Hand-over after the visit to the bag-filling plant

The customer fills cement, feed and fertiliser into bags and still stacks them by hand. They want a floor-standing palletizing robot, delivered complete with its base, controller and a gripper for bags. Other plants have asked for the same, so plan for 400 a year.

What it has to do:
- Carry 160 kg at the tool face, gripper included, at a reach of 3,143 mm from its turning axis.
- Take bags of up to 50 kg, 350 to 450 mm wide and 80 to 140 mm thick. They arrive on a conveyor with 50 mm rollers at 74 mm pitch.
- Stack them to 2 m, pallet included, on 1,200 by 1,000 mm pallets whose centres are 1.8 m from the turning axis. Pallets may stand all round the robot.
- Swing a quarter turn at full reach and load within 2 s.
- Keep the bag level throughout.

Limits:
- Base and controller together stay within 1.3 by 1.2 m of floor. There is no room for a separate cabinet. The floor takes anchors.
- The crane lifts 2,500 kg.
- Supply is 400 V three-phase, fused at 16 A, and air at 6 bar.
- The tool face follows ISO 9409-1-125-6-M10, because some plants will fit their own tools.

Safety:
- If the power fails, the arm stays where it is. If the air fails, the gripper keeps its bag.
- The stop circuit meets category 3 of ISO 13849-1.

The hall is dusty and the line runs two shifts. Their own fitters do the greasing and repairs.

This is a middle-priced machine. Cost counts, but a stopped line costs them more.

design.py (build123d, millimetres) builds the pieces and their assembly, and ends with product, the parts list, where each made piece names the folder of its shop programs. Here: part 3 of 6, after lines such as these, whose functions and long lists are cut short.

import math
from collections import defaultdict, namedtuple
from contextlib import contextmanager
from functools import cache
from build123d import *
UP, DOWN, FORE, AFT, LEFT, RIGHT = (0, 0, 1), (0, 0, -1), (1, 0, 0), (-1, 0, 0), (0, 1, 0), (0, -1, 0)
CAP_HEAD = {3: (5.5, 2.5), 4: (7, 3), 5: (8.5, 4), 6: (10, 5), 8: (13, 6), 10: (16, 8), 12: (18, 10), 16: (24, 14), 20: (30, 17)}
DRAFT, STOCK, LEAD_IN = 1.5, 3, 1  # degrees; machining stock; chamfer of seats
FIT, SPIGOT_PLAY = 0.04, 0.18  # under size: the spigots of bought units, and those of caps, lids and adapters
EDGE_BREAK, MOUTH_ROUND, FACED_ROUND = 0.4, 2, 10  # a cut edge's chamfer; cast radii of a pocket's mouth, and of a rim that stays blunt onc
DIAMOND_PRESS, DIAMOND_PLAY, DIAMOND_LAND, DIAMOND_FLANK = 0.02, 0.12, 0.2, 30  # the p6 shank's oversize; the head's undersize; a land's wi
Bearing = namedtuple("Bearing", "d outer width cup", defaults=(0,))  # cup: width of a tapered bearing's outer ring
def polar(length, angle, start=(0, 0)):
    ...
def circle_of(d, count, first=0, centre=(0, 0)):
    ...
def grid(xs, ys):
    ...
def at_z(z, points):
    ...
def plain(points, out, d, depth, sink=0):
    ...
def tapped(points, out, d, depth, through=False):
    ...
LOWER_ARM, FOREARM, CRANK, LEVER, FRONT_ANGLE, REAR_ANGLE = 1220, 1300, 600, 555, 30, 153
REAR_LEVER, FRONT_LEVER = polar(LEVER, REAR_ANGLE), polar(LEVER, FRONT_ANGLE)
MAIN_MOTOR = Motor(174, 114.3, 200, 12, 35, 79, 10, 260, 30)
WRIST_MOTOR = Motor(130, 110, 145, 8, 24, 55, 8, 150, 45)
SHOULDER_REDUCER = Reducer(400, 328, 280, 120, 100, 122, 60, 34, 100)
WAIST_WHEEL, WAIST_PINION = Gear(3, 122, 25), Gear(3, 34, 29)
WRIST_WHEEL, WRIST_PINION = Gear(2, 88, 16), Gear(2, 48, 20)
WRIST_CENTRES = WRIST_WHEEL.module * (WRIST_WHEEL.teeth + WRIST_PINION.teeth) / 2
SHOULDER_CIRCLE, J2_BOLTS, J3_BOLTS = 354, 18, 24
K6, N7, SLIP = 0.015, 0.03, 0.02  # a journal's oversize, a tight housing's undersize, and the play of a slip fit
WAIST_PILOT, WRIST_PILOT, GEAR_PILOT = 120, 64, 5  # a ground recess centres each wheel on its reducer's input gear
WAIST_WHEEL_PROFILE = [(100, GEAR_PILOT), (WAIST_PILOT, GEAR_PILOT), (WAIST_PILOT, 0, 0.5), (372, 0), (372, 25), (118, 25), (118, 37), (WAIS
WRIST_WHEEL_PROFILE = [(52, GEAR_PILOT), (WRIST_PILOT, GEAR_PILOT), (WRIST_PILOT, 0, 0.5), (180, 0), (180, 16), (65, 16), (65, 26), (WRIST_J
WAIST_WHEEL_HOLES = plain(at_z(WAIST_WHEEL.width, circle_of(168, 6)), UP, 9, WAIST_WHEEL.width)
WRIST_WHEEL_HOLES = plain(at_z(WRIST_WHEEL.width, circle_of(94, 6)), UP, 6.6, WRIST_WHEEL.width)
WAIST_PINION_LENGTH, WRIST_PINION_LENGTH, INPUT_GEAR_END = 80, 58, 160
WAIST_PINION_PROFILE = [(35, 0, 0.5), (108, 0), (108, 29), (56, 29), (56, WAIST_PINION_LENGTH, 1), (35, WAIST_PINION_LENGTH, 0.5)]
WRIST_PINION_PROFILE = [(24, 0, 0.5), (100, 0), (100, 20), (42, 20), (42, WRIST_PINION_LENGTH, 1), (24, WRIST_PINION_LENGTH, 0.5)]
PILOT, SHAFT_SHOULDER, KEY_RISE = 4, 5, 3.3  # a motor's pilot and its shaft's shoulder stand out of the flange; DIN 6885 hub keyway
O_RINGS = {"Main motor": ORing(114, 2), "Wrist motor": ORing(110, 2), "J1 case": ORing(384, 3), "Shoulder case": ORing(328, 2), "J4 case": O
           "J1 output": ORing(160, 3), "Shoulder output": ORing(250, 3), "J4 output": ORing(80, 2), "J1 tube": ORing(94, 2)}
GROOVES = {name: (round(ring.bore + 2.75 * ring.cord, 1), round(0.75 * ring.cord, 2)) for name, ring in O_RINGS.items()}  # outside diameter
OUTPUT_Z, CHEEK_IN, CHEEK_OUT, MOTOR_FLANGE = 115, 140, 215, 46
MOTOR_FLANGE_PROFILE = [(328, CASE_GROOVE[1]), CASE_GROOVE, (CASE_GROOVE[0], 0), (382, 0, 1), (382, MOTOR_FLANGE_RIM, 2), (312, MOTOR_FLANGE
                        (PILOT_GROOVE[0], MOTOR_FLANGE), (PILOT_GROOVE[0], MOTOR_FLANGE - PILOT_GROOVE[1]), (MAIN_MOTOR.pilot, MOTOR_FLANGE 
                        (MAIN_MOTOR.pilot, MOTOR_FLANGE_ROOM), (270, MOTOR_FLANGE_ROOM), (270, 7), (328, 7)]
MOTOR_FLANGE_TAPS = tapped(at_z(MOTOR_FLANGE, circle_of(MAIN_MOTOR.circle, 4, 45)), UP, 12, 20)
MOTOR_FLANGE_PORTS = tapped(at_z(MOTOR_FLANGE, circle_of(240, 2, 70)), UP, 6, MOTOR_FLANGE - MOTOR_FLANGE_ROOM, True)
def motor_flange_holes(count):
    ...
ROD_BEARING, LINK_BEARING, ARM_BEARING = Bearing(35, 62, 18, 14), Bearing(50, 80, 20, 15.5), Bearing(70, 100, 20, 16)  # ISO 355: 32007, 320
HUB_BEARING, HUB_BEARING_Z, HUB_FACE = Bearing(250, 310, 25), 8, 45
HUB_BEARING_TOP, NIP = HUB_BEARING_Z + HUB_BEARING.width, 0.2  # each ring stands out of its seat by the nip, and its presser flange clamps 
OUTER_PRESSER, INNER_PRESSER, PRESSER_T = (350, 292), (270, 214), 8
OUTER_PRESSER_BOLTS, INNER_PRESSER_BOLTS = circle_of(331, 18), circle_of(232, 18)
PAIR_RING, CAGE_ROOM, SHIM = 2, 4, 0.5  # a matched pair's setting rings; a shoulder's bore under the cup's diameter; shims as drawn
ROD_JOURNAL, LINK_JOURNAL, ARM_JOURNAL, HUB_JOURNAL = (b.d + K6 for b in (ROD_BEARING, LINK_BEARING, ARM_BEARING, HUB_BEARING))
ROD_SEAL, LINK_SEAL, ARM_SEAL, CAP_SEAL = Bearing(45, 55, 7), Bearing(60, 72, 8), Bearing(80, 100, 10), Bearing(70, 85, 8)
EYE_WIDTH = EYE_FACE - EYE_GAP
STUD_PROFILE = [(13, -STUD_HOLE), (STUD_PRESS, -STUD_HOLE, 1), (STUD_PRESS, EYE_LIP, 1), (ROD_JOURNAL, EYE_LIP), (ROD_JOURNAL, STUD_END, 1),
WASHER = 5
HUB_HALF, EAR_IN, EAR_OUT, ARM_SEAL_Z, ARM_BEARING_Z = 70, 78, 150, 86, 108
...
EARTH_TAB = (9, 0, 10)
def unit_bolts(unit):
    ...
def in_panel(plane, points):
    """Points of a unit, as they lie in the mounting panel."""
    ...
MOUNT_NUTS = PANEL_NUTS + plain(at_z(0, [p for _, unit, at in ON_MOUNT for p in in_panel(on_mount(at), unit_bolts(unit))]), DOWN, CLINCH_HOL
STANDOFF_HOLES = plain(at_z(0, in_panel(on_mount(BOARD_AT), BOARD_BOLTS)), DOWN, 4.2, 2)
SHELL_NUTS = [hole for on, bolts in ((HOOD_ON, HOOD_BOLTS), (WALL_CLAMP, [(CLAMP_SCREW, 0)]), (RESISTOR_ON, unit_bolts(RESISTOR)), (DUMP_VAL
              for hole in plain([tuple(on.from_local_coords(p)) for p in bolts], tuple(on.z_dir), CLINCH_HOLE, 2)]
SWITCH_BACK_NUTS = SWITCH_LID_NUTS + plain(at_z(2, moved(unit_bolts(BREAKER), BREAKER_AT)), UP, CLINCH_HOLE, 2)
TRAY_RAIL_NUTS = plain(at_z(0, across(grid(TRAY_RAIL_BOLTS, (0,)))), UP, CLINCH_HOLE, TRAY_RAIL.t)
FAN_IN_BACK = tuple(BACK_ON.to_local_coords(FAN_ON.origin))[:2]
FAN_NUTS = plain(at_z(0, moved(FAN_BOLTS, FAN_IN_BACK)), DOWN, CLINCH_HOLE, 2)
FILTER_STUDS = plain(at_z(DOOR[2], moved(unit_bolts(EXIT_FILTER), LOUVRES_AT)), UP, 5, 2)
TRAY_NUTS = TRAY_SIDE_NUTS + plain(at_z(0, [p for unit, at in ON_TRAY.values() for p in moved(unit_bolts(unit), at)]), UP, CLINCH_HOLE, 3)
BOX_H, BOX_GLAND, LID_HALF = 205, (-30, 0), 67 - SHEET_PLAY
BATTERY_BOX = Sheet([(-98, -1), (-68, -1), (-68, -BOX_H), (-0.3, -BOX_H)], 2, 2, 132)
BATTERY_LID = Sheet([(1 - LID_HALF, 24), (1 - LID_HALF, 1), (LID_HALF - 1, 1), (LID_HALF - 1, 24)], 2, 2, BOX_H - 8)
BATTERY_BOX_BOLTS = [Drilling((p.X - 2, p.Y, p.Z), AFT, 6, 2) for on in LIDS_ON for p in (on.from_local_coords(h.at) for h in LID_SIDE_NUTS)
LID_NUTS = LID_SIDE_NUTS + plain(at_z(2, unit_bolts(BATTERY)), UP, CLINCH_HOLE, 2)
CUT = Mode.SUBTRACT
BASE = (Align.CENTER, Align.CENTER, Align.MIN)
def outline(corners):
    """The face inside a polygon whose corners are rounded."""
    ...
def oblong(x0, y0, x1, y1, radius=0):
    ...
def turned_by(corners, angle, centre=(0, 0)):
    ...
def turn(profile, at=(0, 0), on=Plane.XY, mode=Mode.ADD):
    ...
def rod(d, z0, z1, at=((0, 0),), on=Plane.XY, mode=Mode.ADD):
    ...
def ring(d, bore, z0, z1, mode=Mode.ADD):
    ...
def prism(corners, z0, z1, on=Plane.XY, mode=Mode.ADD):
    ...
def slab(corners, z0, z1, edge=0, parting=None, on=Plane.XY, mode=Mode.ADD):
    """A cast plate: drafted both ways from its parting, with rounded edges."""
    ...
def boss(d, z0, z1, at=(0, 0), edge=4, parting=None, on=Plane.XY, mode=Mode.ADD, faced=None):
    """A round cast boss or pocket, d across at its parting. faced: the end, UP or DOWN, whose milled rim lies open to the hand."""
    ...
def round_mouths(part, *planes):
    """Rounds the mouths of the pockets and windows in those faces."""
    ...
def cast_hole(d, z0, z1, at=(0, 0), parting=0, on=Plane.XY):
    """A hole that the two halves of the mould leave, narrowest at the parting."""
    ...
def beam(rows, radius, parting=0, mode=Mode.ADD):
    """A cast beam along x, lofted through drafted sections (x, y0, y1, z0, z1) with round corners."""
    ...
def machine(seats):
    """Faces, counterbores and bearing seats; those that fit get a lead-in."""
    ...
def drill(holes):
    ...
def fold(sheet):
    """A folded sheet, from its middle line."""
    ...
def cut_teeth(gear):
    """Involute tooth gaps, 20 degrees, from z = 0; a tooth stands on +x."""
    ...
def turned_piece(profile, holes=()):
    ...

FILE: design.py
@cache
def lower_arm_skin():
    with BuildPart() as arm:
        beam(LOWER_ARM_ROWS, 22)
        boss(LOWER_ARM_HUB, -OUTPUT_Z - 5 - STOCK, HUB_FACE + STOCK, parting=0)
        boss(LOWER_ARM_EAR, -EAR_OUT - STOCK, EAR_OUT + STOCK, (LOWER_ARM, 0))
        slab(oblong(862, -160, 928, -135, 8), -70, 70, 4)
        slab(oblong(837, 28, 903, 52, 8), -70, 70, 4)
        slab(LOWER_ARM_LEDGE, -102, 36, 3, 0)
        slab(oblong(BACK_STOP[0] - 33, 10, BACK_STOP[0] + 33, BACK_STOP[1], 8), *BACK_STOP_PAD, 4, 0)
        boss(76, -130, -100, parting=-130, mode=CUT)
    return arm.part


@cache
def lower_arm_core():
    with BuildPart() as core:
        beam(LOWER_ARM_ROOM, 12)
        rod(LOWER_ARM_HUB - 12, -120, 60, mode=CUT)
        boss(324, -68, -4, edge=14, parting=-20)
        boss(294, -20, 95, parting=0)
        with BuildSketch(Plane.XZ.offset(-100)):
            with Locations([(x, 0) for x in LOWER_ARM_WINDOWS]):
                SlotOverall(*LOWER_ARM_WINDOW)
        extrude(amount=345)
        prism(oblong(LOWER_ARM_FORK, -104, 1400, 104, 24), -170, 210, Plane.XZ)
        slab(FORK_RELIEF, -FORK_RELIEF_HALF, FORK_RELIEF_HALF)
        for way in (1, -1):
            rod(168, *sorted((way * EAR_IN, way * 110)), [(LOWER_ARM, 0)], mode=CUT)
        rod(94, -190, 190, [(LOWER_ARM, 0)])
    return core.part


@cache
def make_lower_arm():
    with BuildPart() as arm:
        add(lower_arm_skin())
        add(lower_arm_core(), mode=CUT)
        machine(LOWER_ARM_SEATS)
        drill(LOWER_ARM_FIXTURE + LOWER_ARM_HOLES)
    return arm.part


def fork_core(x, x0, x1, y0, y1):
    """The gap between two ears, with a pad that is faced through the other ear's bore, and the pin's hole."""
    prism(oblong(x0, -FORK_IN, x1, FORK_IN, 10), -y1, -y0, Plane.XZ)
    turn([(0, FORK_PAD - STOCK), (56, FORK_PAD - STOCK), (62, FORK_IN + 1), (0, FORK_IN + 1)], (x, 0), mode=CUT)
    rod(45, -110, FORK_FLOOR + 2, [(x, 0)])


@cache
def crank_skin():
    with BuildPart() as crank:
        beam(CRANK_ROWS, 8, CRANK_PARTING)
        beam(CRANK_RECESS, 6, 130, CUT)
        boss(CRANK_HUB, 50, OUTPUT_Z + 5 + STOCK, parting=CRANK_PARTING)
        boss(CRANK_SPIGOT[0], SPIGOT_END - STOCK, 52, edge=2, parting=52)
        boss(CRANK_SPIGOT[1], 0, 50, edge=6, parting=0, mode=CUT)
        boss(FORK_BOSS + 4, -FORK_OUT - STOCK, 76, (CRANK, 0), parting=CRANK_PARTING)
        boss(90, 72, 130, edge=8, parting=130, mode=CUT)
        slab([(250, -32, 16), (398, -26, 16), (398, 66, 16), (250, 76, 16)], -70, 54, 8, -70, mode=CUT)
    return crank.part


@cache
def crank_core():
    with BuildPart() as core:
        fork_core(CRANK, 415, 720, -120, 140)
    return core.part


@cache
def make_crank():
    with BuildPart() as crank:
        add(crank_skin())
        add(crank_core(), mode=CUT)
        machine(CRANK_SEATS)
        turn([(HUB_JOURNAL - 2 * LEAD_IN, SPIGOT_END), (CRANK_HUB, SPIGOT_END), (CRANK_HUB, HUB_BEARING_TOP), (HUB_JOURNAL, HUB_BEARING_TOP), (HUB_JOURNAL, SPIGOT_END + LEAD_IN)], mode=CUT)
        drill(CRANK_FIXTURE + CRANK_HOLES)
    return crank.part


@cache
def drive_rod_skin():
    with BuildPart() as link:
        slab(DRIVE_ROD_OUTLINE, -DRIVE_ROD_HALF, DRIVE_ROD_HALF, 5)
        for panel in DRIVE_ROD_PANELS:
            slab(panel, DRIVE_ROD_WEB, 28, 7, 28, mode=CUT)
            slab(panel, -28, -DRIVE_ROD_WEB, 7, -28, mode=CUT)
        for x in (0, LOWER_ARM):
            boss(DRIVE_ROD_EYE, -LINK_HALF - STOCK, LINK_HALF, (x, 0), 3, 0)
            cast_hole(64, -40, 40, (x, 0))
            boss(80, LINK_HALF - 2, 32, (x, 0), 1, 32, mode=CUT)
    return link.part

@cache
def make_drive_rod():
    with BuildPart() as link:
        add(drive_rod_skin())
        machine(DRIVE_ROD_SEATS)
        drill(DRIVE_ROD_FIXTURE + DRIVE_ROD_HOLES)
    return link.part


@cache
def forearm_skin():
    with BuildPart() as arm:
        slab(FOREARM_OUTLINE, -FOREARM_HALF, FOREARM_HALF, 16)
        slab(TAIL_OUTLINE, -TAIL_HALF, TAIL_HALF, 14)
        slab(TAIL_RIM, 2 - FOREARM_HALF, FOREARM_HALF - 2, 5)
        boss(FOREARM_HUB, -HUB_HALF - STOCK, HUB_HALF + STOCK)
        boss(FOREARM_NOSE, -HUB_HALF - STOCK, HUB_HALF + STOCK, (FOREARM, 0))
        boss(FORK_BOSS, -FORK_OUT - STOCK, FORK_OUT, (-CRANK, 0), parting=0)
    return arm.part


@cache
def forearm_core():
    with BuildPart() as core:
        slab(FOREARM_ROOM, FOREARM_WALL - FOREARM_HALF, FOREARM_HALF - FOREARM_WALL, 8)
        for way in (1, -1):
            prism(oblong(-500, -50, -70, 300), *sorted((way * (TAIL_HALF - FOREARM_WALL), way * 80)), mode=CUT)
        rod(116, -60, 60, [(0, 0), (FOREARM, 0)], mode=CUT)
        rod(44, -90, 0, on=Plane.XZ)  # the cables' way out of the elbow shaft
        for x, y in FOREARM_WINDOWS:
            with BuildSketch(Plane((x, y, 0), x_dir=(*polar(1, -FOREARM_SLOPE), 0), z_dir=(*polar(1, 90 - FOREARM_SLOPE), 0))):
                SlotOverall(100, 50)
            extrude(amount=50, both=True)
        rod(56, -50, 60, [(-270, 0)], Plane.XZ)
        fork_core(-CRANK, -720, -470, -110, 190)
        rod(64, -110, 110, [(0, 0), (FOREARM, 0)])
    return core.part


@cache
def make_forearm():
    with BuildPart() as arm:
        add(forearm_skin())
        add(forearm_core(), mode=CUT)
        machine(FOREARM_SEATS)
        prism(oblong(0, -ELBOW_KEY[1] / 2, KEYWAY_TOP, ELBOW_KEY[1] / 2), -HUB_HALF, HUB_HALF, mode=CUT)
        drill(FOREARM_FIXTURE + FOREARM_HOLES)
    return arm.part


@cache
def elbow_plate_skin():
    with BuildPart() as plate:
        for angle, web in ((FRONT_ANGLE, PLATE_RECESS), (REAR_ANGLE, 3 - PLATE_OUT)):
            slab(turned_by(PLATE_ARM, angle), 3 - PLATE_OUT, -PLATE_IN - 10, 8, PLATE_PARTING)
            slab(turned_by(PLATE_PANEL, angle), web + PLATE_WEB, -200, 8, -200, mode=CUT)
        slab(turned_by(PLATE_PANEL, FRONT_ANGLE), -PLATE_OUT, PLATE_RECESS, 8, -PLATE_OUT, mode=CUT)
        round_mouths(plate, Plane.XY.offset(3 - PLATE_OUT), Plane.XY.offset(-PLATE_IN - 10))
        boss(PLATE_HUB, -PLATE_OUT - STOCK, -PLATE_IN - 8, parting=PLATE_PARTING, faced=DOWN)
        boss(120, -215, -PLATE_HUB_IN, parting=-215)
        boss(PLATE_BOSS, -PLATE_OUT - STOCK, -PLATE_IN - 3, FRONT_LEVER, parting=PLATE_PARTING, faced=DOWN)
        boss(126, -PLATE_OUT, -PLATE_IN - 8, REAR_LEVER, parting=PLATE_PARTING)
        boss(80, -REAR_STUD_Z - STOCK, -255, REAR_LEVER, 2, -255)
        cast_hole(64, -280, -150, parting=PLATE_PARTING)
        cast_hole(48, -280, -190, FRONT_LEVER, PLATE_PARTING)
    return plate.part


@cache
def make_elbow_plate():
    with BuildPart() as plate:
        add(elbow_plate_skin())
        machine(PLATE_SEATS)
        drill(PLATE_FIXTURE + PLATE_HOLES + PLATE_CLAMP_HOLES)
    return plate.part


def rod_shank(length):
    slab(oblong(0, -ROD_SHANK[0] / 2, length, ROD_SHANK[0] / 2, 12), -ROD_SHANK[1] / 2, ROD_SHANK[1] / 2, 6)


def rod_eye(x, d):
    boss(d, ROD_FACE - STOCK, ROD_FACE + EYE_WIDTH, (x, 0), 3, 0)
    cast_hole(48, -50, 40, (x, 0))
    boss(62, ROD_FACE + EYE_WIDTH - 3, 25, (x, 0), 1, 25, mode=CUT)


@cache
def rear_rod_skin():
    with BuildPart() as link:
        rod_shank(LOWER_ARM)
        rod_eye(0, ROD_EYE + 8)
        rod_eye(LOWER_ARM, REAR_ROD_EYE)
    return link.part


@cache
def make_rear_rod():
    with BuildPart() as link:
        add(rear_rod_skin())
        machine(REAR_ROD_SEATS)
        drill(REAR_ROD_FIXTURE + REAR_ROD_HOLES + REAR_ROD_CLAMP_HOLES)
    return link.part


@cache
def front_rod_skin():
    with BuildPart() as link:
        rod_shank(FOREARM)
        boss(ROD_EYE, FRONT_ROD_FACE - STOCK, 24, parting=0)
        rod_eye(FOREARM, ROD_EYE)
    return link.part


@cache
def make_front_rod():
    with BuildPart() as link:
        add(front_rod_skin())
        machine(FRONT_ROD_SEATS)
        drill(FRONT_ROD_FIXTURE + FRONT_ROD_HOLES)
    return link.part


@cache
def wrist_skin():
    side = Plane.XZ
    with BuildPart() as wrist:
        slab(WRIST_TRUSS, -134, -96, 7, on=side)
        for window in WRIST_WINDOWS:
            prism(window, -140, -80, side, CUT)
        round_mouths(wrist, side.offset(-134), side.offset(-96))
        slab(WRIST_BODY, -86, -4, 8)
        boss(WRIST_BOSS, WRIST_SEAT_Z - STOCK, -45, J4_AT, parting=-45, faced=DOWN)
        boss(208, -92, STOCK, WRIST_MOTOR_AT, 6, -45)
        for way in (1, -1):
            slab(WRIST_EAR_OUTLINE, *sorted((way * 92, way * 138)), 8, on=side)
            boss(WRIST_EAR, *sorted((way * EAR_IN, way * (EAR_OUT + STOCK))), parting=way * 110, on=side, faced=(0, 0, way))
            cast_hole(92, *sorted((way * 70, way * 160)), parting=way * 110, on=side)
        boss(118, -FRONT_STUD_Z - STOCK, -WRIST_TOP_IN, FRONT_LEVER, parting=-110, on=side, faced=DOWN)
        for way in (1, -1):
            slab([(114, way * 28, 6), (146, way * 28, 6), (176, way * 94, 8), (114, way * 94, 8)], -70, 0, 4, 0, mode=CUT)
        for x in WRIST_RIBS:
            slab(oblong(x - 8, -68, x + 8, 35, 6), -146, -120, 4, -120, side)
        slab(oblong(*WRIST_POST_RIB), -141, -115, 3, -115, side)
        slab(WRIST_FRONT_RIM, -140, -115, 3, -115, side)
        for rim in WRIST_RIMS:
            slab(rim, -143, -115, 4, -115, side)
        split(bisect_by=Plane.XY.offset(FRONT_LEVER[1] + 56), keep=Keep.BOTTOM)  # two flats to stand on in the fixture
        split(bisect_by=Plane.XZ.offset(WRIST_CENTRES + 99), keep=Keep.BOTTOM)
    return wrist.part


@cache
def wrist_core():
    with BuildPart() as core:  # the J4 gear room
        rod(185, -160, WRIST_CEILING, [J4_AT])
        boss(194, -68, WRIST_CEILING, J4_AT, 3)
        rod(52, -50, 40, [J4_AT])
        boss(150, -80, -32, WRIST_MOTOR_AT, 8)
        rod(104, -40, 40, [WRIST_MOTOR_AT])
    return core.part


@cache
def make_wrist_housing():
    with BuildPart() as wrist:
        add(wrist_skin())
        add(wrist_core(), mode=CUT)
        machine(WRIST_SEATS)
        drill(WRIST_FIXTURE + WRIST_PAD_FIXTURE + WRIST_SIDE_FIXTURE + WRIST_PORTS + WRIST_HOLES)
    return wrist.part


# ---- Turned pieces
def make_j2_motor_flange():
    return turned_piece(MOTOR_FLANGE_PROFILE, motor_flange_holes(J2_BOLTS) + MOTOR_FLANGE_TAPS + MOTOR_FLANGE_PORTS)


def make_j3_motor_flange():
    return turned_piece(MOTOR_FLANGE_PROFILE, motor_flange_holes(J3_BOLTS) + MOTOR_FLANGE_TAPS + MOTOR_FLANGE_PORTS)


def gear_piece(profile, gear, holes=(), motor=None):
    with BuildPart() as piece:
        turn(profile)
        cut_teeth(gear)
        drill(holes)
        if motor:  # keyway to DIN 6885
            prism(oblong(0, -motor.key / 2, motor.shaft / 2 + KEY_RISE, motor.key / 2), -1, 100, mode=CUT)
    return piece.part


def make_j1_centre_gear():
    return gear_piece(WAIST_WHEEL_PROFILE, WAIST_WHEEL, WAIST_WHEEL_HOLES)


def make_j1_pinion():
    return gear_piece(WAIST_PINION_PROFILE, WAIST_PINION, motor=MAIN_MOTOR)


def make_j4_centre_gear():
    return gear_piece(WRIST_WHEEL_PROFILE, WRIST_WHEEL, WRIST_WHEEL_HOLES)


def make_j4_pinion():
    return gear_piece(WRIST_PINION_PROFILE, WRIST_PINION, motor=WRIST_MOTOR)


def make_j1_cable_tube():
    return turned_piece(WAIST_TUBE_PROFILE, WAIST_TUBE_HOLES + WAIST_TUBE_WINDOW)


def make_j4_cable_tube():
    return turned_piece(WRIST_TUBE_PROFILE)


def make_tool_flange():
    with BuildPart() as flange:
        turn(TOOL_FLANGE_PROFILE)
        machine(TOOL_FLANGE_SEATS)
        drill(TOOL_FLANGE_HOLES)
    return flange.part


def make_elbow_shaft():
    with BuildPart() as shaft:
        turn(ELBOW_SHAFT_PROFILE)
        with BuildSketch(Plane.ZX):
            SlotOverall(*ELBOW_SLOT)
        extrude(amount=40, mode=CUT)
        with BuildSketch(Plane((KEY_FLOOR, 0, ELBOW_KEY_Z), UP, FORE)):
            SlotOverall(*ELBOW_KEY[:2])
        extrude(amount=ELBOW_KEY[2], mode=CUT)
        drill(ELBOW_SHAFT_HOLES)
    return shaft.part


def make_keeper_ring():
    return turned_piece(KEEPER_PROFILE, KEEPER_HOLES)


def make_shaft_liner():
    bell, height = LINER_BELL
    seat, bore = (ELBOW_BORE - LINER_PLAY) / 2, LINER_BORE / 2
    with BuildPart() as liner:
        with BuildSketch(Plane.XZ):  # the bell's neck rises between the keeper ring's screws
            add(outline([(bore, -LINER_DEPTH, 1), (seat, -LINER_DEPTH, 1), (seat, 4), (bell / 2, 4, 1), (bell / 2, height, 1), (bore, height, 9)]))
        revolve(axis=Axis.Z)
    return liner.part


def make_slot_liner():
    with BuildPart() as frame:
        with BuildSketch():
            SlotOverall(*(size - LINER_PLAY for size in ELBOW_SLOT))
            SlotOverall(*SLOT_LINER, mode=CUT)
        extrude(amount=SLOT_LINER_Y[1] - SLOT_LINER_Y[0])
        fillet([edge for face in frame.faces().filter_by(Plane.XY) for edge in face.inner_wires()[0].edges()], 2)
    return frame.part


def make_wrist_shaft():
    return turned_piece(WRIST_SHAFT_PROFILE, WRIST_SHAFT_PULLER)


def make_bearing_spacer():
    return turned_piece(SPACER_PROFILE)


def make_elbow_cap():
    return turned_piece(ELBOW_CAP_PROFILE, ARM_CAP_HOLES)


def make_wrist_cap():
    return turned_piece(WRIST_CAP_PROFILE, ARM_CAP_HOLES)


def make_rod_cap():
    return turned_piece(ROD_CAP_PROFILE, ROD_CAP_HOLES)


def make_plate_cap():
    return turned_piece(PLATE_CAP_PROFILE, ROD_CAP_HOLES)


def make_hub_ring():
    return turned_piece(HUB_CAP_PROFILE, HUB_CAP_HOLES)


def make_pivot_stud():
    return turned_piece(STUD_PROFILE)


def make_link_pin():
    return turned_piece(LINK_PIN_PROFILE, LINK_PIN_HOLES + LINK_PIN_PULLER)


def make_link_bush():
    return turned_piece(LINK_BUSH_PROFILE)


def make_bearing_retainer():
    return turned_piece(RETAINER_PROFILE, RETAINER_HOLES)


def washer(d, hole, t=WASHER, holes=()):
    with BuildPart() as piece:
        with BuildSketch():
            Circle(d / 2)
            Circle(hole / 2, mode=CUT)
        extrude(amount=t)
        drill(holes)
    return piece.part


def make_stud_washer():
    return washer(44, 13)


def make_pinion_washer():
    return washer(44, 9)


def shim(d, hole, bolts):
    return washer(d, hole, SHIM, plain(at_z(SHIM, bolts), UP, 7, SHIM))


def make_cap_shim():
    return shim(ARM_CAP, ARM_BEARING.outer + 1, ARM_CAP_BOLTS)


def make_case_shim():
    return washer(SHOULDER_REDUCER.flange - 10, SHOULDER_REDUCER.body + 1, SHIM, plain(at_z(SHIM, circle_of(SHOULDER_CIRCLE, J3_BOLTS)), UP, 13.5, SHIM))


def presser_holes(bolts):
    return plain(at_z(PRESSER_T, bolts), UP, 6.6, PRESSER_T)


def presser_profile(d, bore):
    return [(bore, 0, 0.5), (d, 0, 0.5), (d, PRESSER_T, 0.5), (bore, PRESSER_T, 0.5)]


def make_outer_presser():
    return turned_piece(presser_profile(*OUTER_PRESSER), presser_holes(OUTER_PRESSER_BOLTS))


def make_inner_presser():
    return turned_piece(presser_profile(*INNER_PRESSER), presser_holes(INNER_PRESSER_BOLTS))


def make_pin_shim():
    return shim(PIN_FLANGE, LINK_SEAL.d + 1, PIN_BOLTS)


# ---- Balancer
def make_can_tube():
    return washer(CAN_D, CAN_BORE, CAN_LENGTH, CAN_TUBE_HOLES)


def make_can_head():
    return turned_piece(CAN_HEAD_PROFILE, JACK_HOLES)


def make_can_lid():
    return turned_piece(CAN_LID_PROFILE, CAN_LID_HOLES + CAN_PORTS)


def make_spring_plate():
    with BuildPart() as plate:
        turn(PISTON_PROFILE)
        ring(CAN_BORE, *STRIP_GROOVE, CUT)
        drill(PISTON_VENTS)
    return plate.part


def make_spring_guide():
    return turned_piece(SPRING_GUIDE_PROFILE)


def make_balancer_rod():
    with BuildPart() as bar:
        turn(BALANCER_ROD_PROFILE)
        for angle in (0, 180):
            prism(turned_by(oblong(-20, ROD_FLATS[0] / 2, 20, 20), angle), BALANCER_ROD - ROD_FLATS[1], BALANCER_ROD, mode=CUT)
        drill(BALANCER_ROD_HOLES)
    return bar.part


def make_outer_spring():
    return washer(OUTER_SPRING[0], OUTER_SPRING[0] - 2 * OUTER_SPRING[1], OUTER_FITTED)


def make_inner_spring():
    return washer(INNER_SPRING[0], INNER_SPRING[0] - 2 * INNER_SPRING[1], INNER_FITTED)


def eye_block(length, size, corner, seats, holes=(), width=EYE_WIDTH):
    with BuildPart() as eye:
        with BuildSketch() as plan:
            with Locations((length, 0)):
                Rectangle(length + size / 2, size, align=(Align.MAX, Align.CENTER))
            fillet(plan.vertices().group_by(Axis.X)[0], corner)
        extrude(amount=width)
        machine(seats)
        drill(holes)
    return eye.part


def make_top_eye():
    return eye_block(CAN_TOP, EYE_SIZE, TOP_EYE_CORNER, EYE_SEATS, TOP_EYE_HOLES)


def eye_flank(radius, end):
    """A side of the anchor eye, from its round head to x = end."""
    x, y = polar(radius, 90 - ANCHOR_EYE_TAPER)
    return (x, y), (end, y - (end - x) * math.tan(math.radians(ANCHOR_EYE_TAPER)))


def make_anchor_eye():
    (x, y), (end, neck) = eye_flank(EYE_SIZE / 2, ANCHOR_EYE)
    with BuildPart() as eye:
        with BuildSketch():
            with BuildLine():
                Polyline((x, y), (end, neck), (end, -neck), (x, -y))
                ThreePointArc((x, -y), (-EYE_SIZE / 2, 0), (x, y))
            make_face()
        extrude(amount=EYE_WIDTH, dir=UP)
        machine(EYE_SEATS)
        drill(ANCHOR_EYE_HOLES)
    return eye.part


# ---- J1 stop
def make_stop_dog():
    return turned_piece(DOG_PROFILE, DOG_THREADS)


def make_stop_bar():
    return turned_piece(STOP_BAR_PROFILE)


def make_crush_tube():
    d, wall, length = CRUSH_TUBE
    return washer(d, d - 2 * wall, length)


def make_thrust_washer():
    return washer(STOP_BUFFER[0], STOP_BAR + 0.4)


def make_stop_rider():
    return eye_block(RIDER[2], RIDER[0], 4, RIDER_SEATS, width=RIDER[1])

def make_stop_lug():
    with BuildPart() as lug:
        Box(*STOP_LUG, align=(Align.CENTER, Align.MIN, Align.MIN))
        drill(STOP_LUG_HOLES)
    return lug.part


# ---- Plate and sheet. A "blank" is the piece as cut and folded, before its edges are broken.
def break_edges(*rims):
    chamfer([edge for rim in rims for edge in rim.edges()], EDGE_BREAK)


def openings(face):
    """The windows and slots in a face, without the holes that screws fill."""
    return [wire for wire in face.inner_wires() if max(wire.bounding_box().size) > 25]


def make_floor_plate():
    with BuildPart() as plate:
        with BuildSketch():
            RectangleRounded(*FLOOR_PLATE[:2], 50)
            RectangleRounded(*FLOOR_WINDOW, 80, mode=CUT)
            with Locations(ANCHOR_HOLES):
                Circle(13, mode=CUT)
        extrude(amount=FLOOR_PLATE[2])
        break_edges(plate.faces().sort_by(Axis.Z)[-1])
        drill(FLOOR_LEG_HOLES + FLOOR_CABINET_HOLES + [FLOOR_EARTH])
    return plate.part


def guard(sheet, bolts):
    with BuildPart() as piece:
        fold(sheet)
        rod(7, -5, 5, bolts, mode=CUT)
    return piece.part


def make_elbow_guard():
    return guard(ELBOW_GUARD, ELBOW_GUARD_BOLTS)


def make_post_guard():
    return guard(POST_GUARD, POST_GUARD_BOLTS)


def make_cable_fence():
    return guard(FENCE, FENCE_BOLTS)


def make_rod_saddle():
    return guard(ROD_SADDLE, SADDLE_BOLTS)


def window(width, height, at=(0, 0), radius=10, on=Plane.XY):
    prism(turned_by(oblong(-width / 2, -height / 2, width / 2, height / 2, radius), 0, at), -4, 4, on, CUT)


def make_cabinet_shell():
    with BuildPart() as shell:
        fold(CABINET)
        rod(10, -1, 3, across(CABINET_FEET), mode=CUT)
        rod(12.5, CABINET_H - 5, CABINET_H + 1, [BATTERY_ENTRY], mode=CUT)
        rod(GROMMET, -3, 1, GROMMETS_AT, SWITCH_ON, CUT)
        rod(RESISTOR_NECK + 1, -3, 1, [RESISTOR_NECK_AT], RESISTOR_ON, CUT)
        for d, points in ((16.5, [GATE_AT]), (12.5, [DUMP_CABLE_AT]), (14.5, [AIR_AT]), (25.5, SOCKETS_AT.values()), (20.5, [NETWORK_AT])):
            rod(d, SIDE - 2, SIDE + 2, points, Plane.YZ, CUT)
        window(*HOOD_WINDOW, on=HOOD_ON)
        drill(CABINET_BOLTS + SHELL_NUTS + [SHELL_EARTH])
    return shell.part


def louvres(at, columns, rows, length, z0, z1, width=5, pitch=LOUVRE_PITCH):
    with BuildSketch(Plane.XY.offset(z0)) as slots:
        with Locations(at), GridLocations(length + pitch, pitch, columns, rows):
            SlotOverall(length, width)
    extrude(slots.sketch, z1 - z0, mode=CUT)


def make_cabinet_front():
    with BuildPart() as front:
        fold(PANEL)
        window(DOOR[0] - 2 * DOOR_LAP, DOOR[1] - 2 * DOOR_LAP)
        drill(PANEL_NUTS + DOOR_NUTS)
    return front.part


def cabinet_door_blank():
    with BuildPart() as door:
        with BuildSketch():
            RectangleRounded(*DOOR[:2], 8)
            with Locations(DOOR_BOLTS + BOW_BOLTS):
                Circle(2.75, mode=CUT)
        extrude(amount=DOOR[2])
        for at, length in LOUVRES:
            louvres(at, 1, LOUVRE_ROWS, length, 0, DOOR[2], LOUVRE_WIDTH)
        drill(FILTER_STUDS + [DOOR_EARTH])
    return door.part


def make_cabinet_door():
    with BuildPart() as door:
        add(cabinet_door_blank())
        outside, inside = door.faces().filter_by(Plane.XY).sort_by(Axis.Z)
        break_edges(outside.outer_wire(), inside.outer_wire(), *openings(outside))
    return door.part


def make_cabinet_back():
    with BuildPart() as back:
        fold(PANEL)
        window(FAN_CUTOUT, FAN_CUTOUT, FAN_IN_BACK, 3)
        drill(PANEL_NUTS + FAN_NUTS)
    return back.part


def make_mounting_panel():
    with BuildPart() as panel:
        fold(PANEL)
        window(FAN_CUTOUT + 6, FAN_CUTOUT + 6, *in_panel(FAN_ON, [(0, 0)]))
        drill(MOUNT_NUTS + STANDOFF_HOLES)
    return panel.part


def make_cabinet_tray():
    with BuildPart() as tray:
        fold(TRAY)
        rod(12.5, -4, 1, [EARTH_ENTRY], mode=CUT)
        rod(9, -4, 1, moved(TRANSFORMER_BOLTS, TRANSFORMER_AT), mode=CUT)
        rod(5.5, -4, 1, moved(grid(TRAY_RAIL_BOLTS, RAILS_Y), (0, TRANSFORMER_AT[1])), mode=CUT)
        drill(TRAY_NUTS)
    return tray.part


def tray_rail_blank():
    with BuildPart() as rail:
        fold(TRAY_RAIL)
        rod(9, -4, 1, across([(TRANSFORMER_AT[0] + x, 0) for x, _ in TRANSFORMER_BOLTS[::2]]), mode=CUT)
        drill(TRAY_RAIL_NUTS)
    return rail.part


def flange_ends(channel):
    return channel.faces().group_by(Axis.Z)[0]


def make_tray_rail():
    with BuildPart() as rail:
        add(tray_rail_blank())
        break_edges(*flange_ends(rail))
    return rail.part


def make_switch_box():
    with BuildPart() as box:
        fold(SWITCH_BOX)
        rod(6, -1, 3, SWITCH_FEET, mode=CUT)
        drill(SWITCH_SIDE_BOLTS + plain([INLET_AT], FORE, 25.5, 2) + [SWITCH_EARTH])
    return box.part


def make_switch_front():
    with BuildPart() as front:
        fold(SWITCH_LID)
        rod(22.5, -1, 3, grid((-BREAKER_X, -STOP_X), BREAKER_AT[1:]), mode=CUT)
        drill(SWITCH_LID_NUTS)
    return front.part


def make_switch_back():
    with BuildPart() as back:
        fold(SWITCH_LID)
        drill(SWITCH_BACK_NUTS)
    return back.part


def make_battery_box_half():
    with BuildPart() as box:
        fold(BATTERY_BOX)
        rod(7, -3, 1, across(BATTERY_BOLTS), mode=CUT)
        rod(12.5, -BOX_H - 2, 2 - BOX_H, [BOX_GLAND], mode=CUT)
        drill(BATTERY_BOX_BOLTS)
    return box.part


def make_battery_lid():
    with BuildPart() as lid:
        fold(BATTERY_LID)
        drill(LID_NUTS)
    return lid.part


def make_stop_board():
    with BuildPart() as board:
        with BuildSketch():
            Rectangle(*BOARD[:2])
            with Locations(BOARD_BOLTS):
                Circle(1.6, mode=CUT)
        extrude(amount=BOARD[2])
    return board.part


# ---- Gripper
def make_gripper_adapter():
    with BuildPart() as adapter:
        turn(ADAPTER_PROFILE)
        prism(oblong(-90, -ADAPTER_SLOT[0] / 2, 0, ADAPTER_SLOT[0] / 2), -ADAPTER, ADAPTER_SLOT[1] - ADAPTER, mode=CUT)
        drill(ADAPTER_HOLES)
    return adapter.part


def gripper_deck_blank():
    with BuildPart() as deck:
        fold(DECK)
        for d, points in ((22, TOOL_BOLTS), (50, DECK_PORTS)):
            rod(d, -1, DECK_T + 1, across(points), mode=CUT)
        prism(turned_by(oblong(-52, -32, 52, 32, 8), 0, across([VALVE_AT])[0]), -1, DECK_T + 1, mode=CUT)
        near, far = (POST_X + x + shift for x, shift in zip(POST_BOLTS, GUIDE_TRAVEL))
        with BuildSketch(), Locations(across(both_jaws(grid([(near + far) / 2], (-POST_Y, POST_Y))))):
            SlotCenterToCenter(far - near, 9, rotation=90)
        extrude(amount=DECK_T, mode=CUT)
        drill(DECK_HOLES)
    return deck.part


def make_gripper_deck():
    """The flanges' tops are chamfered, and so are the windows, slots and ends of the flat on both faces."""
    with BuildPart() as deck:
        add(gripper_deck_blank())
        under, top, *flanges = deck.faces().filter_by(Plane.XY).sort_by(Axis.Z)
        break_edges(*openings(under), *openings(top), *flanges)
        for corner in grid((-DECK_LENGTH / 2, DECK_LENGTH / 2), (0, DECK_T)):
            prism(circle_of(2 * EDGE_BREAK, 4, 0, corner), -DECK_FLAT, DECK_FLAT, Plane.YZ, CUT)
    return deck.part


def make_deck_spreader():
    with BuildPart() as spreader:
        with BuildSketch():
            RectangleRounded(*SPREADER[:2], 10)
        extrude(amount=SPREADER[2])
        drill(SPREADER_HOLES)
    return spreader.part


def make_gripper_rail():
    with BuildPart() as rail:
        Box(DECK_LENGTH, *RAIL)
        drill(RAIL_HOLES)
    return rail.part


def make_slide_plate():
    with BuildPart() as plate:
        with BuildSketch():
            add(outline(SLIDE_OUTLINE))
            Circle(12, mode=CUT)
            with Locations([(x, SLIDE_RISE) for x in SLIDE_BOLTS]):  # slots move the jaws out for the widest bags; the rod eye is screwed out to suit
                SlotCenterToCenter(SLIDE_TRAVEL, 9, mode=CUT)
        extrude(amount=SLIDE_T / 2, both=True)
        drill(SLIDE_HOLES)
    return plate.part


def make_jaw_arm():
    with BuildPart() as arm:
        prism(JAW_ARM_OUTLINE, -JAW_ARM_T / 2, JAW_ARM_T / 2)
        drill(JAW_ARM_HOLES)
    return arm.part


def make_jaw_shaft():
    return turned_piece(JAW_SHAFT_PROFILE)


def make_push_rod():
    return turned_piece(PUSH_ROD_PROFILE, PUSH_ROD_HOLES)


def make_tine_bar():
    with BuildPart() as bar:
        Box(*TINE_BAR, align=(Align.CENTER, Align.CENTER, Align.MAX))
        drill(TINE_BAR_HOLES)
    return bar.part


def make_tine():
    with BuildPart() as tine:
        with BuildLine(Plane.XZ):
            FilletPolyline((0, 0), (0, -TINE_DROP), (-TINE_REACH, -TINE_DROP), radius=TINE_BEND)
        with BuildSketch():
            Circle(TINE_D / 2)
        sweep()
        chamfer([edge for face in tine.faces().filter_by(GeomType.PLANE) for edge in face.edges()], 1)
    return tine.part


def side_guide_blank():
    with BuildPart() as guide:
        with BuildSketch():
            RectangleRounded(*GUIDE[:2], 10)
            with Locations(GUIDE_BOLTS):
                Circle(3.3, mode=CUT)
        extrude(amount=GUIDE[2])
    return guide.part


def make_side_guide():
    with BuildPart() as guide:
        add(side_guide_blank())
        break_edges(*(face.outer_wire() for face in guide.faces().filter_by(Plane.XY)))
    return guide.part


def make_guide_post():
    with BuildPart() as post:
        prism(POST_OUTLINE, -POST_T / 2, POST_T / 2)
        drill(POST_HOLES)
    return post.part


def make_hold_down_plate():
    return guard(PRESS_PLATE, PRESS_BOLTS)


# ---- Bought parts
def hexagon(flats, z0, z1, mode=Mode.ADD):
    prism(circle_of(flats / math.cos(math.pi / 6), 6), z0, z1, mode=mode)


def make_screw(d, length):
    head, key = CAP_HEAD[d]
    with BuildPart() as screw:
        turn([(0, -length), (d, -length, 0.4), (d, 0), (head, 0), (head, d, d / 10), (0, d)])
        hexagon(key, 0.45 * d, d, CUT)
    return screw.part


def make_key():
    with BuildPart() as key:
        with BuildSketch():
            SlotOverall(*ELBOW_KEY[:2])
        extrude(amount=ELBOW_KEY[2])
    return key.part


def make_button_screw():
    with BuildPart() as screw:
        turn([(0, -12), (6, -12, 0.6), (6, 0), (10.5, 0), (10.5, 0.6), (8.6, 2), (4.6, 3.3), (0, 3.3)])
        hexagon(4, 1.2, 3.3, CUT)
    return screw.part


def make_shoulder_screw(d, length, thread_d, thread_length):
    head, key = CAP_HEAD[d][0], d / 2
    with BuildPart() as screw:
        turn([(0, -length - thread_length), (thread_d, -length - thread_length, 0.6), (thread_d, -length), (d - SLIP, -length), (d - SLIP, 0), (head, 0), (head, 0.75 * d, 1), (0, 0.75 * d)])
        hexagon(key, d / 3, 0.75 * d, CUT)
    return screw.part


def make_lock_nut():
    with BuildPart() as nut:
        hexagon(16, 0, 8.4)
        turn([(0, 8.4), (15, 8.4), (15, 11.4, 1), (0, 11.4)])
        Hole(5)
    return nut.part


def make_set_screw(length):
    with BuildPart() as screw:
        turn([(0, -length), (6, -length, 0.6), (6, 0), (0, 0)])
        hexagon(3, -3, 0, CUT)
    return screw.part


def make_nut(d, flats, height):
    with BuildPart() as nut:
        hexagon(flats, 0, height)
        Hole(d / 2)
    return nut.part


def make_clinch_nut():
    return turned_piece([(5, -0.9), (CLINCH_HOLE, -0.9), (CLINCH_HOLE, 0), (8.7, 0), (8.7, 2), (5, 2)])


def make_pin(d, z0, z1):
    return turned_piece([(0, z0), (d, z0, 0.6), (d, z1, 0.6), (0, z1)])


def make_diamond_pin(d, length, head):
    """A round shank from z = 0; four flats leave two lands on its head, toward +y and -y."""
    r, land = (d - DIAMOND_PLAY) / 2, DIAMOND_LAND * d / 2
    flat = r * math.sin(math.asin(land / r) + math.radians(DIAMOND_FLANK))
    with BuildPart() as pin:
        turn([(0, 0), (d + DIAMOND_PRESS, 0, 0.6), (d + DIAMOND_PRESS, length - head), (2 * r, length - head), (2 * r, length, LEAD_IN), (0, length)])
        for side, flank in grid((0, 180), (-DIAMOND_FLANK, DIAMOND_FLANK)):
            prism(turned_by(oblong(flat, -d, d, d), side + flank), length - head, length, mode=CUT)
    return pin.part


def make_grease_nipple():
    with BuildPart() as nipple:
        turn([(0, -6), (6, -6), (6, 4), (4.5, 7), (6.5, 9), (4, 12), (0, 12)])
        hexagon(7, 0, 4)
    return nipple.part


def make_buffer(height, d=BUFFER_D):
    """Bonded to a steel base, which a screw in its middle holds."""
    return turned_piece([(10.5, 0), (d, 0), (d, height, 4), (18, height, 1), (18, BUFFER_BASE), (10.5, BUFFER_BASE)])


def make_grooved_ring(b, outer):
    """A ring of a bearing that doesn't come apart. The inner one is drawn with its balls or rollers, which run in the outer one's groove"""
    land, half = b.outer - (b.outer - b.d) * 0.4 - 0.06 * (not outer), b.width / 5
    race = [(land, b.width - 2), (land, b.width / 2 + half), (land + 2 * half, b.width / 2), (land, b.width / 2 - half), (land, 2)]
    seat, face = (b.outer, land + 2) if outer else (b.d, land - 4)
    return turned_piece([(seat, 0, 0.5), (seat, b.width, 0.5), (face, b.width), *race, (face, 0)])


def raceway(b):
    """Where cup and rollers meet, from the small end to the large."""
    small = b.outer - (b.outer - b.d) * 0.34
    return [(small, 0), (b.outer - CAGE_ROOM - 0.5, b.cup)]


def make_cup(b):
    return turned_piece([(b.outer, 0, 0.5), (b.outer, b.cup, 0.5), *raceway(b)[::-1]])


def make_cone(b):
    """The inner ring with its rollers."""
    (small, _), (large, length) = raceway(b)
    rib, end = b.d + (b.outer - b.d) * 0.4, b.cup
    return turned_piece([(b.d, 0, 0.5), (rib, 0), (rib, 2), *((small + (large - small) * z / length - 0.06, z) for z in (2, end)), (rib, end), (rib, b.width), (b.d, b.width, 0.5)])


def make_cup_ring(b):
    return washer(b.outer - 0.2, b.outer - 8, PAIR_RING)


def make_cone_ring(b):
    return washer(b.d + 10, b.d + 0.2, PAIR_RING)


def make_seal(b):
    return turned_piece([(b.d + 1.5, 0), (b.outer, 0), (b.outer, b.width), (b.outer - 3, b.width), (b.outer - 3, 2), (b.d + 4.5, 2), (b.d + 3, b.width - 1), (b.d - 0.4, b.width - 2)])


def make_o_ring(name):
    bore, cord = O_RINGS[name]
    with BuildPart() as seal:
        Torus((bore + cord) / 2, cord / 2)
    return seal.part


# A servo motor stands on its flange
def motor_sockets(m):
    """Mouth, way out and diameter of the angled power and encoder sockets."""
    x = m.square / 2 + 20
    if m == MAIN_MOTOR:
        return [((x + 8, 18, m.body - 34), DOWN, 42), ((x, -26, m.body - 34), DOWN, 21)]
    return [((x, 16, 72), LEFT, 21), ((x, 16, 116), LEFT, 21)]


def make_motor_case(m):
    flange, inner = 1.5 * m.bolt, m.square - 16
    with BuildPart() as case:
        with BuildSketch():
            RectangleRounded(m.square, m.square, 14)
            with PolarLocations(m.circle / 2, 4, 45):
                Circle(m.bolt * 0.5625, mode=CUT)
        extrude(amount=flange)
        with BuildSketch(Plane.XY.offset(flange)) as body:
            RegularPolygon(m.square / 2 - 2, 8, major_radius=False, rotation=22.5)
            fillet(body.vertices(), 30)
        extrude(amount=m.body - flange)
        turn([(0, -PILOT), (m.pilot - FIT, -PILOT, 0.5), (m.pilot - FIT, 0), (0, 0)])
        turn([(0, -PILOT), (m.shaft + 10.06, -PILOT), (m.shaft + 10.06, flange), (inner, flange), (inner, m.body - 10), (m.shaft + 0.06, m.body - 10), (m.shaft + 0.06, m.body), (0, m.body)], mode=CUT)
        for at, out, d in motor_sockets(m):
            socket = Plane(at, FORE, out)
            rod(d, -30, 0, on=socket)
            prism(oblong(m.square / 2 - 4 - at[0], 1 - d / 2, 0, d / 2 - 1), -30, -10, socket)
    return case.part


def make_motor_stator(m):
    end, inner, bore = 0.66 * m.body, m.square - 16, round(0.55 * m.square)
    return turned_piece([(bore, 38), (bore + 8, 38), (bore + 8, 22, 4), (inner - 12, 22, 4), (inner - 12, 38), (inner, 38), (inner, end - 16), (inner - 12, end - 16),
                         (inner - 12, end, 4), (bore + 8, end, 4), (bore + 8, end - 16), (bore, end - 16)])


def make_motor_brake(m):
    disc, inner = 0.76 * m.body, m.square - 16
    return turned_piece([(m.shaft + 8, disc - 8), (inner, disc - 8), (inner, m.body - 10), (m.shaft + 8, m.body - 10), (m.shaft + 8, disc + 5.3), (inner - 26, disc + 5.3),
                         (inner - 26, disc - 0.3), (m.shaft + 8, disc - 0.3)])


def make_motor_rotor(m):
    end, disc, magnets = 0.66 * m.body - 16, 0.76 * m.body, round(0.55 * m.square) - 2
    with BuildPart() as rotor:
        turn([(0, -m.shaft_length), (m.shaft, -m.shaft_length, 1), (m.shaft, -SHAFT_SHOULDER), (m.shaft + 10, -SHAFT_SHOULDER), (m.shaft + 10, 38), (magnets, 38), (magnets, end),
              (m.shaft, end), (m.shaft, disc), (m.square - 46, disc), (m.square - 46, disc + 5), (m.shaft, disc + 5), (m.shaft, m.body - 1), (10, m.body - 1), (10, m.body + 16), (0, m.body + 16)])
        prism(oblong(0, -m.key / 2, m.shaft / 2 + 3, m.key / 2), 5 - m.shaft_length, -10)
        drill(tapped([(0, 0, -m.shaft_length)], DOWN, 8, 22))
    return rotor.part


def make_encoder():
    return turned_piece([(10.1, 0), (72, 0), (72, 26, 2), (0, 26), (0, 18), (10.1, 18)])


def make_encoder_cap(m):
    d, slope = m.square - 6, 8 if m == MAIN_MOTOR else 24
    return turned_piece([(d - 6, 0), (d, 0), (d, m.cap, slope), (0, m.cap), (0, m.cap - 3), (d - 6, m.cap - 3, slope - 2)])


# A cycloidal reducer stands on its output face; lobes, pins and teeth are left plain
def cranks(r):
    return circle_of(r.sun + r.planet + 2, 3)


def posts(r, grow=0):
    """The carrier's three posts, which pass through windows in the discs."""
    k = r.length / 120
    return [turned_by([polar(r.bore / 2 + 24 * k - grow, -16 - grow), polar(r.output / 2 - 18 * k + grow, -26 - grow), polar(r.output / 2 - 18 * k + grow, 0),
                       polar(r.output / 2 - 18 * k + grow, 26 + grow), polar(r.bore / 2 + 24 * k - grow, 16 + grow)], angle) for angle in (60, 180, 300)]


def make_reducer_case(r, bolts, hole):
    k = r.length / 120
    seat, pins, top = r.body - 24 * k, r.body - 40 * k, 128 * k
    with BuildPart() as case:
        turn([(seat, 15 * k), (r.body - FIT, 15 * k, min(1, (r.flange_from - 15 * k) / 2)), (r.body - FIT, r.flange_from), (r.flange, r.flange_from, 1), (r.flange, r.flange_to, 1), (r.body - FIT, r.flange_to),
              (r.body - FIT, top, 1), (seat, top), (seat, 96 * k), (pins, 96 * k), (pins, 50 * k), (seat, 50 * k)])
        rod(hole, r.flange_from, r.flange_to, bolts, mode=CUT)
    return case.part


def make_reducer_carrier(r, holes, seal):
    k = r.length / 120
    with BuildPart() as carrier:
        turn([(r.bore, 0), (r.output - FIT, 0, 0.5), (r.output - FIT, 28 * k), (r.output - 20 * k, 28 * k), (r.output - 20 * k, 50 * k), (r.bore, 50 * k)])
        for post in posts(r):
            prism(post, 50 * k, 96 * k)
        ring(r.output - 20 * k, r.bore, 96 * k, r.length)
        rod(30 * k, 30 * k, r.length, cranks(r), mode=CUT)
        if r == SHOULDER_REDUCER:
            rod(r.planet + 4, 0, 30, cranks(r), mode=CUT)
        ring(GROOVES[seal][0], O_RINGS[seal].bore, 0, GROOVES[seal][1], CUT)
        drill(holes)
    return carrier.part


def make_cycloid_disc(r, side):
    k = r.length / 120
    with BuildPart() as disc:
        rod(r.body - 45 * k, 0, 20 * k, [(2 * k * side, 0)])
        rod(r.bore + 6, 0, 20 * k, mode=CUT)
        rod(44 * k, 0, 20 * k, moved(cranks(r), (2 * k * side, 0)), mode=CUT)
        for post in posts(r, 3 * k):
            prism(post, 0, 20 * k, mode=CUT)
    return disc.part


def make_eccentric_shaft(r):
    """With its spur gear, which in the shoulder's reducers lies at the output end."""
    k = r.length / 120
    with BuildPart() as shaft:
        gear = 16 if r == SHOULDER_REDUCER else 122
        rod(30 * k, min(gear, 30) * k, max(gear, 120) * k)
        rod(r.planet, gear * k, (gear + 12) * k)
        for side, z in ((1, 52), (-1, 74)):
            rod(44 * k, z * k, (z + 20) * k, [(2 * k * side, 0)])
    return shaft.part


def make_main_bearing(r):
    k = r.length / 120
    return washer(r.body - 24 * k - 0.06, r.output - 20 * k, 22 * k - 0.05)


def make_reducer_seal(r):
    k = r.length / 120
    return make_seal(Bearing(r.output, r.body - 24 * k, 12 * k))


def make_hollow_input(r, top, bore, flange, pilot, holes):
    k = r.length / 120
    return turned_piece([(bore, 98 * k), (r.bore - 0.1, 98 * k), (r.bore - 0.1, 118 * k), (r.sun, 118 * k), (r.sun, 136 * k), (flange, 136 * k), (flange, top),
                         (pilot - SLIP, top), (pilot - SLIP, top + GEAR_PILOT - 1, 0.5), (bore, top + GEAR_PILOT - 1)], holes)


def make_input_pinion():
    """A keyed sleeve on the motor's shaft, and a stem through the reducer with the teeth at its tip."""
    m = MAIN_MOTOR
    with BuildPart() as pinion:
        turn([(9, -INPUT_GEAR_END), (SHOULDER_REDUCER.sun, -INPUT_GEAR_END, 2), (SHOULDER_REDUCER.sun, -95), (56, -95, 6), (56, -SHAFT_SHOULDER),
              (m.shaft, -SHAFT_SHOULDER, 1), (m.shaft, -80), (9, -80)])
        prism(oblong(0, -m.key / 2, m.shaft / 2 + KEY_RISE, m.key / 2), -80, 0, mode=CUT)
    return pinion.part


def make_cable_clamp(height, bore=CLAMP_BORE):
    with BuildPart() as clamp:
        prism(oblong(-8, -9, CLAMP_SCREW + 8, 9, 3), 0, 4)
        prism(oblong(-7, -6, 7, 6), 4, height)
        rod(bore + 7, -8, 8, [(0, height)], Plane.YZ)
        rod(bore, -8, 8, [(0, height)], Plane.YZ, CUT)
        rod(6.6, 0, 4, [(CLAMP_SCREW, 0)], mode=CUT)
    return clamp.part


def make_waist_clamp():
    """A split ring on a bridge."""
    reach, rise = WAIST_CLAMP_BOLTS[1][0], WAIST_CLAMP_RISE
    with BuildPart() as clamp:
        prism(oblong(-reach - 9, -10, reach + 9, 10, 4), 0, 4)
        prism(oblong(9 - reach, -10, reach - 9, 10), 0, rise + 4)
        prism(oblong(14 - reach, -10, reach - 14, 10), 0, rise - 4, mode=CUT)
        rod(MAIN_BUNDLE + 14, rise - 8, rise + 8)
        rod(MAIN_BUNDLE, 0, rise + 8, mode=CUT)
        rod(6.6, 0, 4, WAIST_CLAMP_BOLTS, mode=CUT)
    return clamp.part


def make_entry_hood():
    """On the wall, y downward."""
    x, y, z = HOOD.width / 2, HOOD.depth / 2, HOOD.height
    with BuildPart() as hood:
        prism(oblong(-x - 18, -y, x + 18, y, 6), 0, 4)
        prism([(y, 0), (y, z, 6), (-y, z, 80), (-y, 0)], -x, x, Plane.YZ)
        prism([(y - 4, -1), (y - 4, z - 4, 2), (4 - y, z - 4, 76), (4 - y, -1)], 4 - x, x - 4, Plane.YZ, CUT)
        rod(ENTRY_SEAL[0] + 12, -y - ENTRY_COLLAR, -y, [(0, HOOD_CLAMP)], Plane.XZ)
        rod(ENTRY_SEAL[0] - 2, -y - ENTRY_COLLAR, 4 - y, [(0, HOOD_CLAMP)], Plane.XZ, CUT)
        rod(5.5, 0, 4, HOOD_BOLTS, mode=CUT)
    return hood.part

def make_entry_seal():
    return washer(*ENTRY_SEAL)


def make_grommet():
    return turned_piece([(GROMMET - 6, -6, 1), (GROMMET + 0.4, -6, 1), (GROMMET + 0.4, 0), (GROMMET + 6, 0), (GROMMET + 6, 3, 1), (GROMMET - 6, 3, 1)])


def make_union_stator():
    with BuildPart() as head:
        turn([(0, -50), (20, -50), (20, -20), (26, -20), (26, -14), (20, -14), (20, 6), (44, 6), (44, UNION_TOP, 2), (0, UNION_TOP)])
        prism(oblong(0, -18, UNION_FACE, 18), 10, UNION_TOP - 2)
        with BuildSketch(Plane.XY.offset(6)):
            add(outline(oblong(UNION_PIN[0] - 12, -9, 0, 9, 4)))
            with Locations(UNION_PIN):
                SlotOverall(14, 8.2, mode=CUT)
        extrude(amount=4)
    return head.part


def make_union_rotor():
    return turned_piece([(0, UNION_END), (36, UNION_END, 1), (36, -24), (UNION_SEAT + 0.02, -22), (UNION_SEAT + 0.02, 4), (44, 4), (44, 5.9), (20.06, 5.9),
                         (20.06, -13.95), (26.06, -13.95), (26.06, -20.05), (20.06, -20.05), (20.06, -50.1), (0, -50.1)])


def make_coupler():
    with BuildPart() as coupler:
        prism(oblong(-30, -26, 30, 26, 3), 0, 4)
        prism(oblong(-COUPLER_HALF, -26, COUPLER_HALF, 26), 4, 86)
        rod(6.6, 0, 4, COUPLER_BOLTS, mode=CUT)
    return coupler.part


def make_gland(d, bore):
    with BuildPart() as gland:
        turn([(0, -10), (d, -10), (d, 0), (d + 3, 0), (d + 3, d + 6, 3), (0, d + 6)])
        hexagon(d + 5, 0, 5)
        Hole(bore / 2)
    return gland.part


def make_earth_tab():
    x, _, z = EARTH_TAB
    with BuildPart() as tab:
        prism([(0, 0), (x + 0.4, 0), (x + 0.4, z), (x - 0.4, z), (x - 0.4, 1), (0, 1)], -3.15, 3.15, Plane.XZ)
        rod(10, 0, 1)
        Hole(2.65)
    return tab.part


def make_air_inlet():
    with BuildPart() as inlet:
        turn([(0, -34), (14, -34, 2), (14, 22, 1), (0, 22)])
        hexagon(19, 0, 6)
    return inlet.part


def unit_case(unit):
    prism(oblong(-unit.width / 2 - 15, -unit.depth / 2, unit.width / 2 + 15, unit.depth / 2, 3), 0, 4)
    prism(oblong(-unit.width / 2, -unit.depth / 2, unit.width / 2, unit.depth / 2, 3), 4, unit.height)
    rod(5.5, 0, 4, unit_bolts(unit), mode=CUT)


def make_unit(unit, fins=0):
    with BuildPart() as piece:
        unit_case(unit)
        if fins:
            with Locations((0, 0, 8)), GridLocations(unit.width / (fins + 1), 0, fins, 1):
                Box(unit.width / (fins + 1) - 4, unit.depth, unit.height / 3, align=BASE, mode=CUT)
    return piece.part


def make_transformer():
    (w, d, h), (stack, length, top) = TRANSFORMER, TRANSFORMER_CORE
    with BuildPart() as transformer:
        with Locations([(0, y) for y in RAILS_Y]):
            Box(w, 26, TRANSFORMER_FOOT, align=BASE)
        with Locations((0, 0, TRANSFORMER_FOOT)):
            Box(*TRANSFORMER_CORE, align=BASE)
        for y in (-d / 3, 0, d / 3):
            prism(oblong(-stack / 2 - 25, y - 49, stack / 2 + 25, y + 49, 24), 58, top - 48)
        prism(oblong(-22, 10 - length / 2, 22, 40), top, h)  # terminal rail
        rod(9, 0, TRANSFORMER_FOOT, TRANSFORMER_BOLTS, mode=CUT)
    return transformer.part


def make_braking_resistor():
    """From the wall's outside, y upward: wound tubes in a slotted case, whose double back shields the wall. Its leads pass the wall in a gasketed neck."""
    w, d, h = RESISTOR
    with BuildPart() as resistor:
        unit_case(RESISTOR)
        prism(oblong(2 - w / 2, 2 - d / 2, w / 2 - 2, d / 2 - 2), 22, h - 2, mode=CUT)
        prism(oblong(2 - w / 2, -d, RESISTOR_NECK_AT[0] - RESISTOR_NECK / 2 - 4, d), 4, 20, mode=CUT)
        louvres((0, 0), 3, 13, 96, h - 3, h, 8, 18)
        with Locations((0, 0, h / 2 + 10)), GridLocations(18, 0, 18, 1):
            Box(8, d, h - 44, mode=CUT)
        rod(45, 1 - w / 2, w / 2 - 1, grid((-90, -30, 30, 90), (h / 2 + 10,)), Plane.YZ)
        rod(RESISTOR_NECK, -8, 0, [RESISTOR_NECK_AT])
    return resistor.part


def make_dump_valve():
    """From the wall's outside, y upward. The plant's air comes in below, beside the silencer."""
    with BuildPart() as valve:
        unit_case(DUMP_VALVE)
        for d, length, z in ((14, 20, 45), (26, 45, 80)):
            rod(d, DUMP_VALVE.depth / 2, DUMP_VALVE.depth / 2 + length, [(10, z)], Plane.XZ)
    return valve.part


def make_breaker():
    half = BREAKER_SHAFT / 2
    with BuildPart() as breaker:
        unit_case(BREAKER)
        prism(oblong(-half, -half, half, half), BREAKER.height, SWITCH_D + 7)
    return breaker.part


def make_breaker_handle():
    half = BREAKER_SHAFT / 2 + 0.2
    with BuildPart() as handle:
        turn([(0, -6), (8, -6), (16, -10), (22, -10), (22, 0), (48, 0), (48, 14, 2), (0, 14)])
        prism(oblong(-6, -22, 6, 22, 4), 14, 32)
        prism(oblong(-half, -half, half, half), -10, 11, mode=CUT)
    return handle.part


def make_bow():
    half = BOW_SPAN / 2
    with BuildPart() as bow:
        prism([(half + 6, 0), (half + 6, BOW_RISE + 8, 14), (-half - 6, BOW_RISE + 8, 14), (-half - 6, 0)], -6, 6, Plane.XZ)
        prism([(half - 6, 0), (half - 6, BOW_RISE, 6), (6 - half, BOW_RISE, 6), (6 - half, 0)], -6, 6, Plane.XZ, CUT)
        drill(BOW_THREADS)
    return bow.part


def make_door_gasket():
    with BuildPart() as gasket:
        with BuildSketch():
            Rectangle(*(size - DOOR_LAP + GASKET[0] for size in DOOR[:2]))
            Rectangle(*(size - DOOR_LAP - GASKET[0] for size in DOOR[:2]), mode=CUT)
            with Locations(DOOR_BOLTS):
                Circle(3.5, mode=CUT)
        extrude(amount=GASKET[1])
    return gasket.part


def make_filter_mat():
    with BuildPart() as mat:
        Box(EXIT_FILTER.width - 8, EXIT_FILTER.depth - 8, EXIT_FILTER.height - 3, align=BASE)
    return mat.part


def make_filter_frame():
    with BuildPart() as frame:
        unit_case(EXIT_FILTER)
        add(make_filter_mat(), mode=CUT)
        louvres((0, 0), 1, 12, EXIT_FILTER.width - 14, 0, EXIT_FILTER.height, 26, 30)
    return frame.part


def make_socket(d):
    with BuildPart() as socket:
        turn([(0, -20), (d - 3, -20), (d - 3, -10), (d, -10), (d, 0), (d - 2, 0), (d - 2, 20, 1), (d - 6, 20), (d - 6, 8), (0, 8)])
        hexagon(d + 5, 0, 4)
    return socket.part


def make_fan():
    """From the wall's outside, z inward. The mat lies behind its grille."""
    half = FAN_CUTOUT / 2 - 1
    with BuildPart() as fan:
        prism(oblong(-half - 17, -half - 17, half + 17, half + 17, 6), -4, 0)
        prism(oblong(-half, -half, half, half, 6), -14, FAN_DEPTH)
        rod(200, -11, FAN_DEPTH, mode=CUT)
        louvres((0, 0), 2, 14, 66, -14, -10, 7)
        rod(60, FAN_DEPTH - 44, FAN_DEPTH)
        with Locations((0, 0, FAN_DEPTH - 22)), PolarLocations(64, 7):
            Box(76, 2, 34, rotation=(35, 0, 0))
        rod(5.5, -4, 0, FAN_BOLTS, mode=CUT)
    return fan.part


def make_stop_button():
    return turned_piece([(0, -48), (22, -48), (22, 0), (30, 0), (30, 10), (22, 10), (22, 16), (40, 16), (40, 30, 5), (0, 30)])
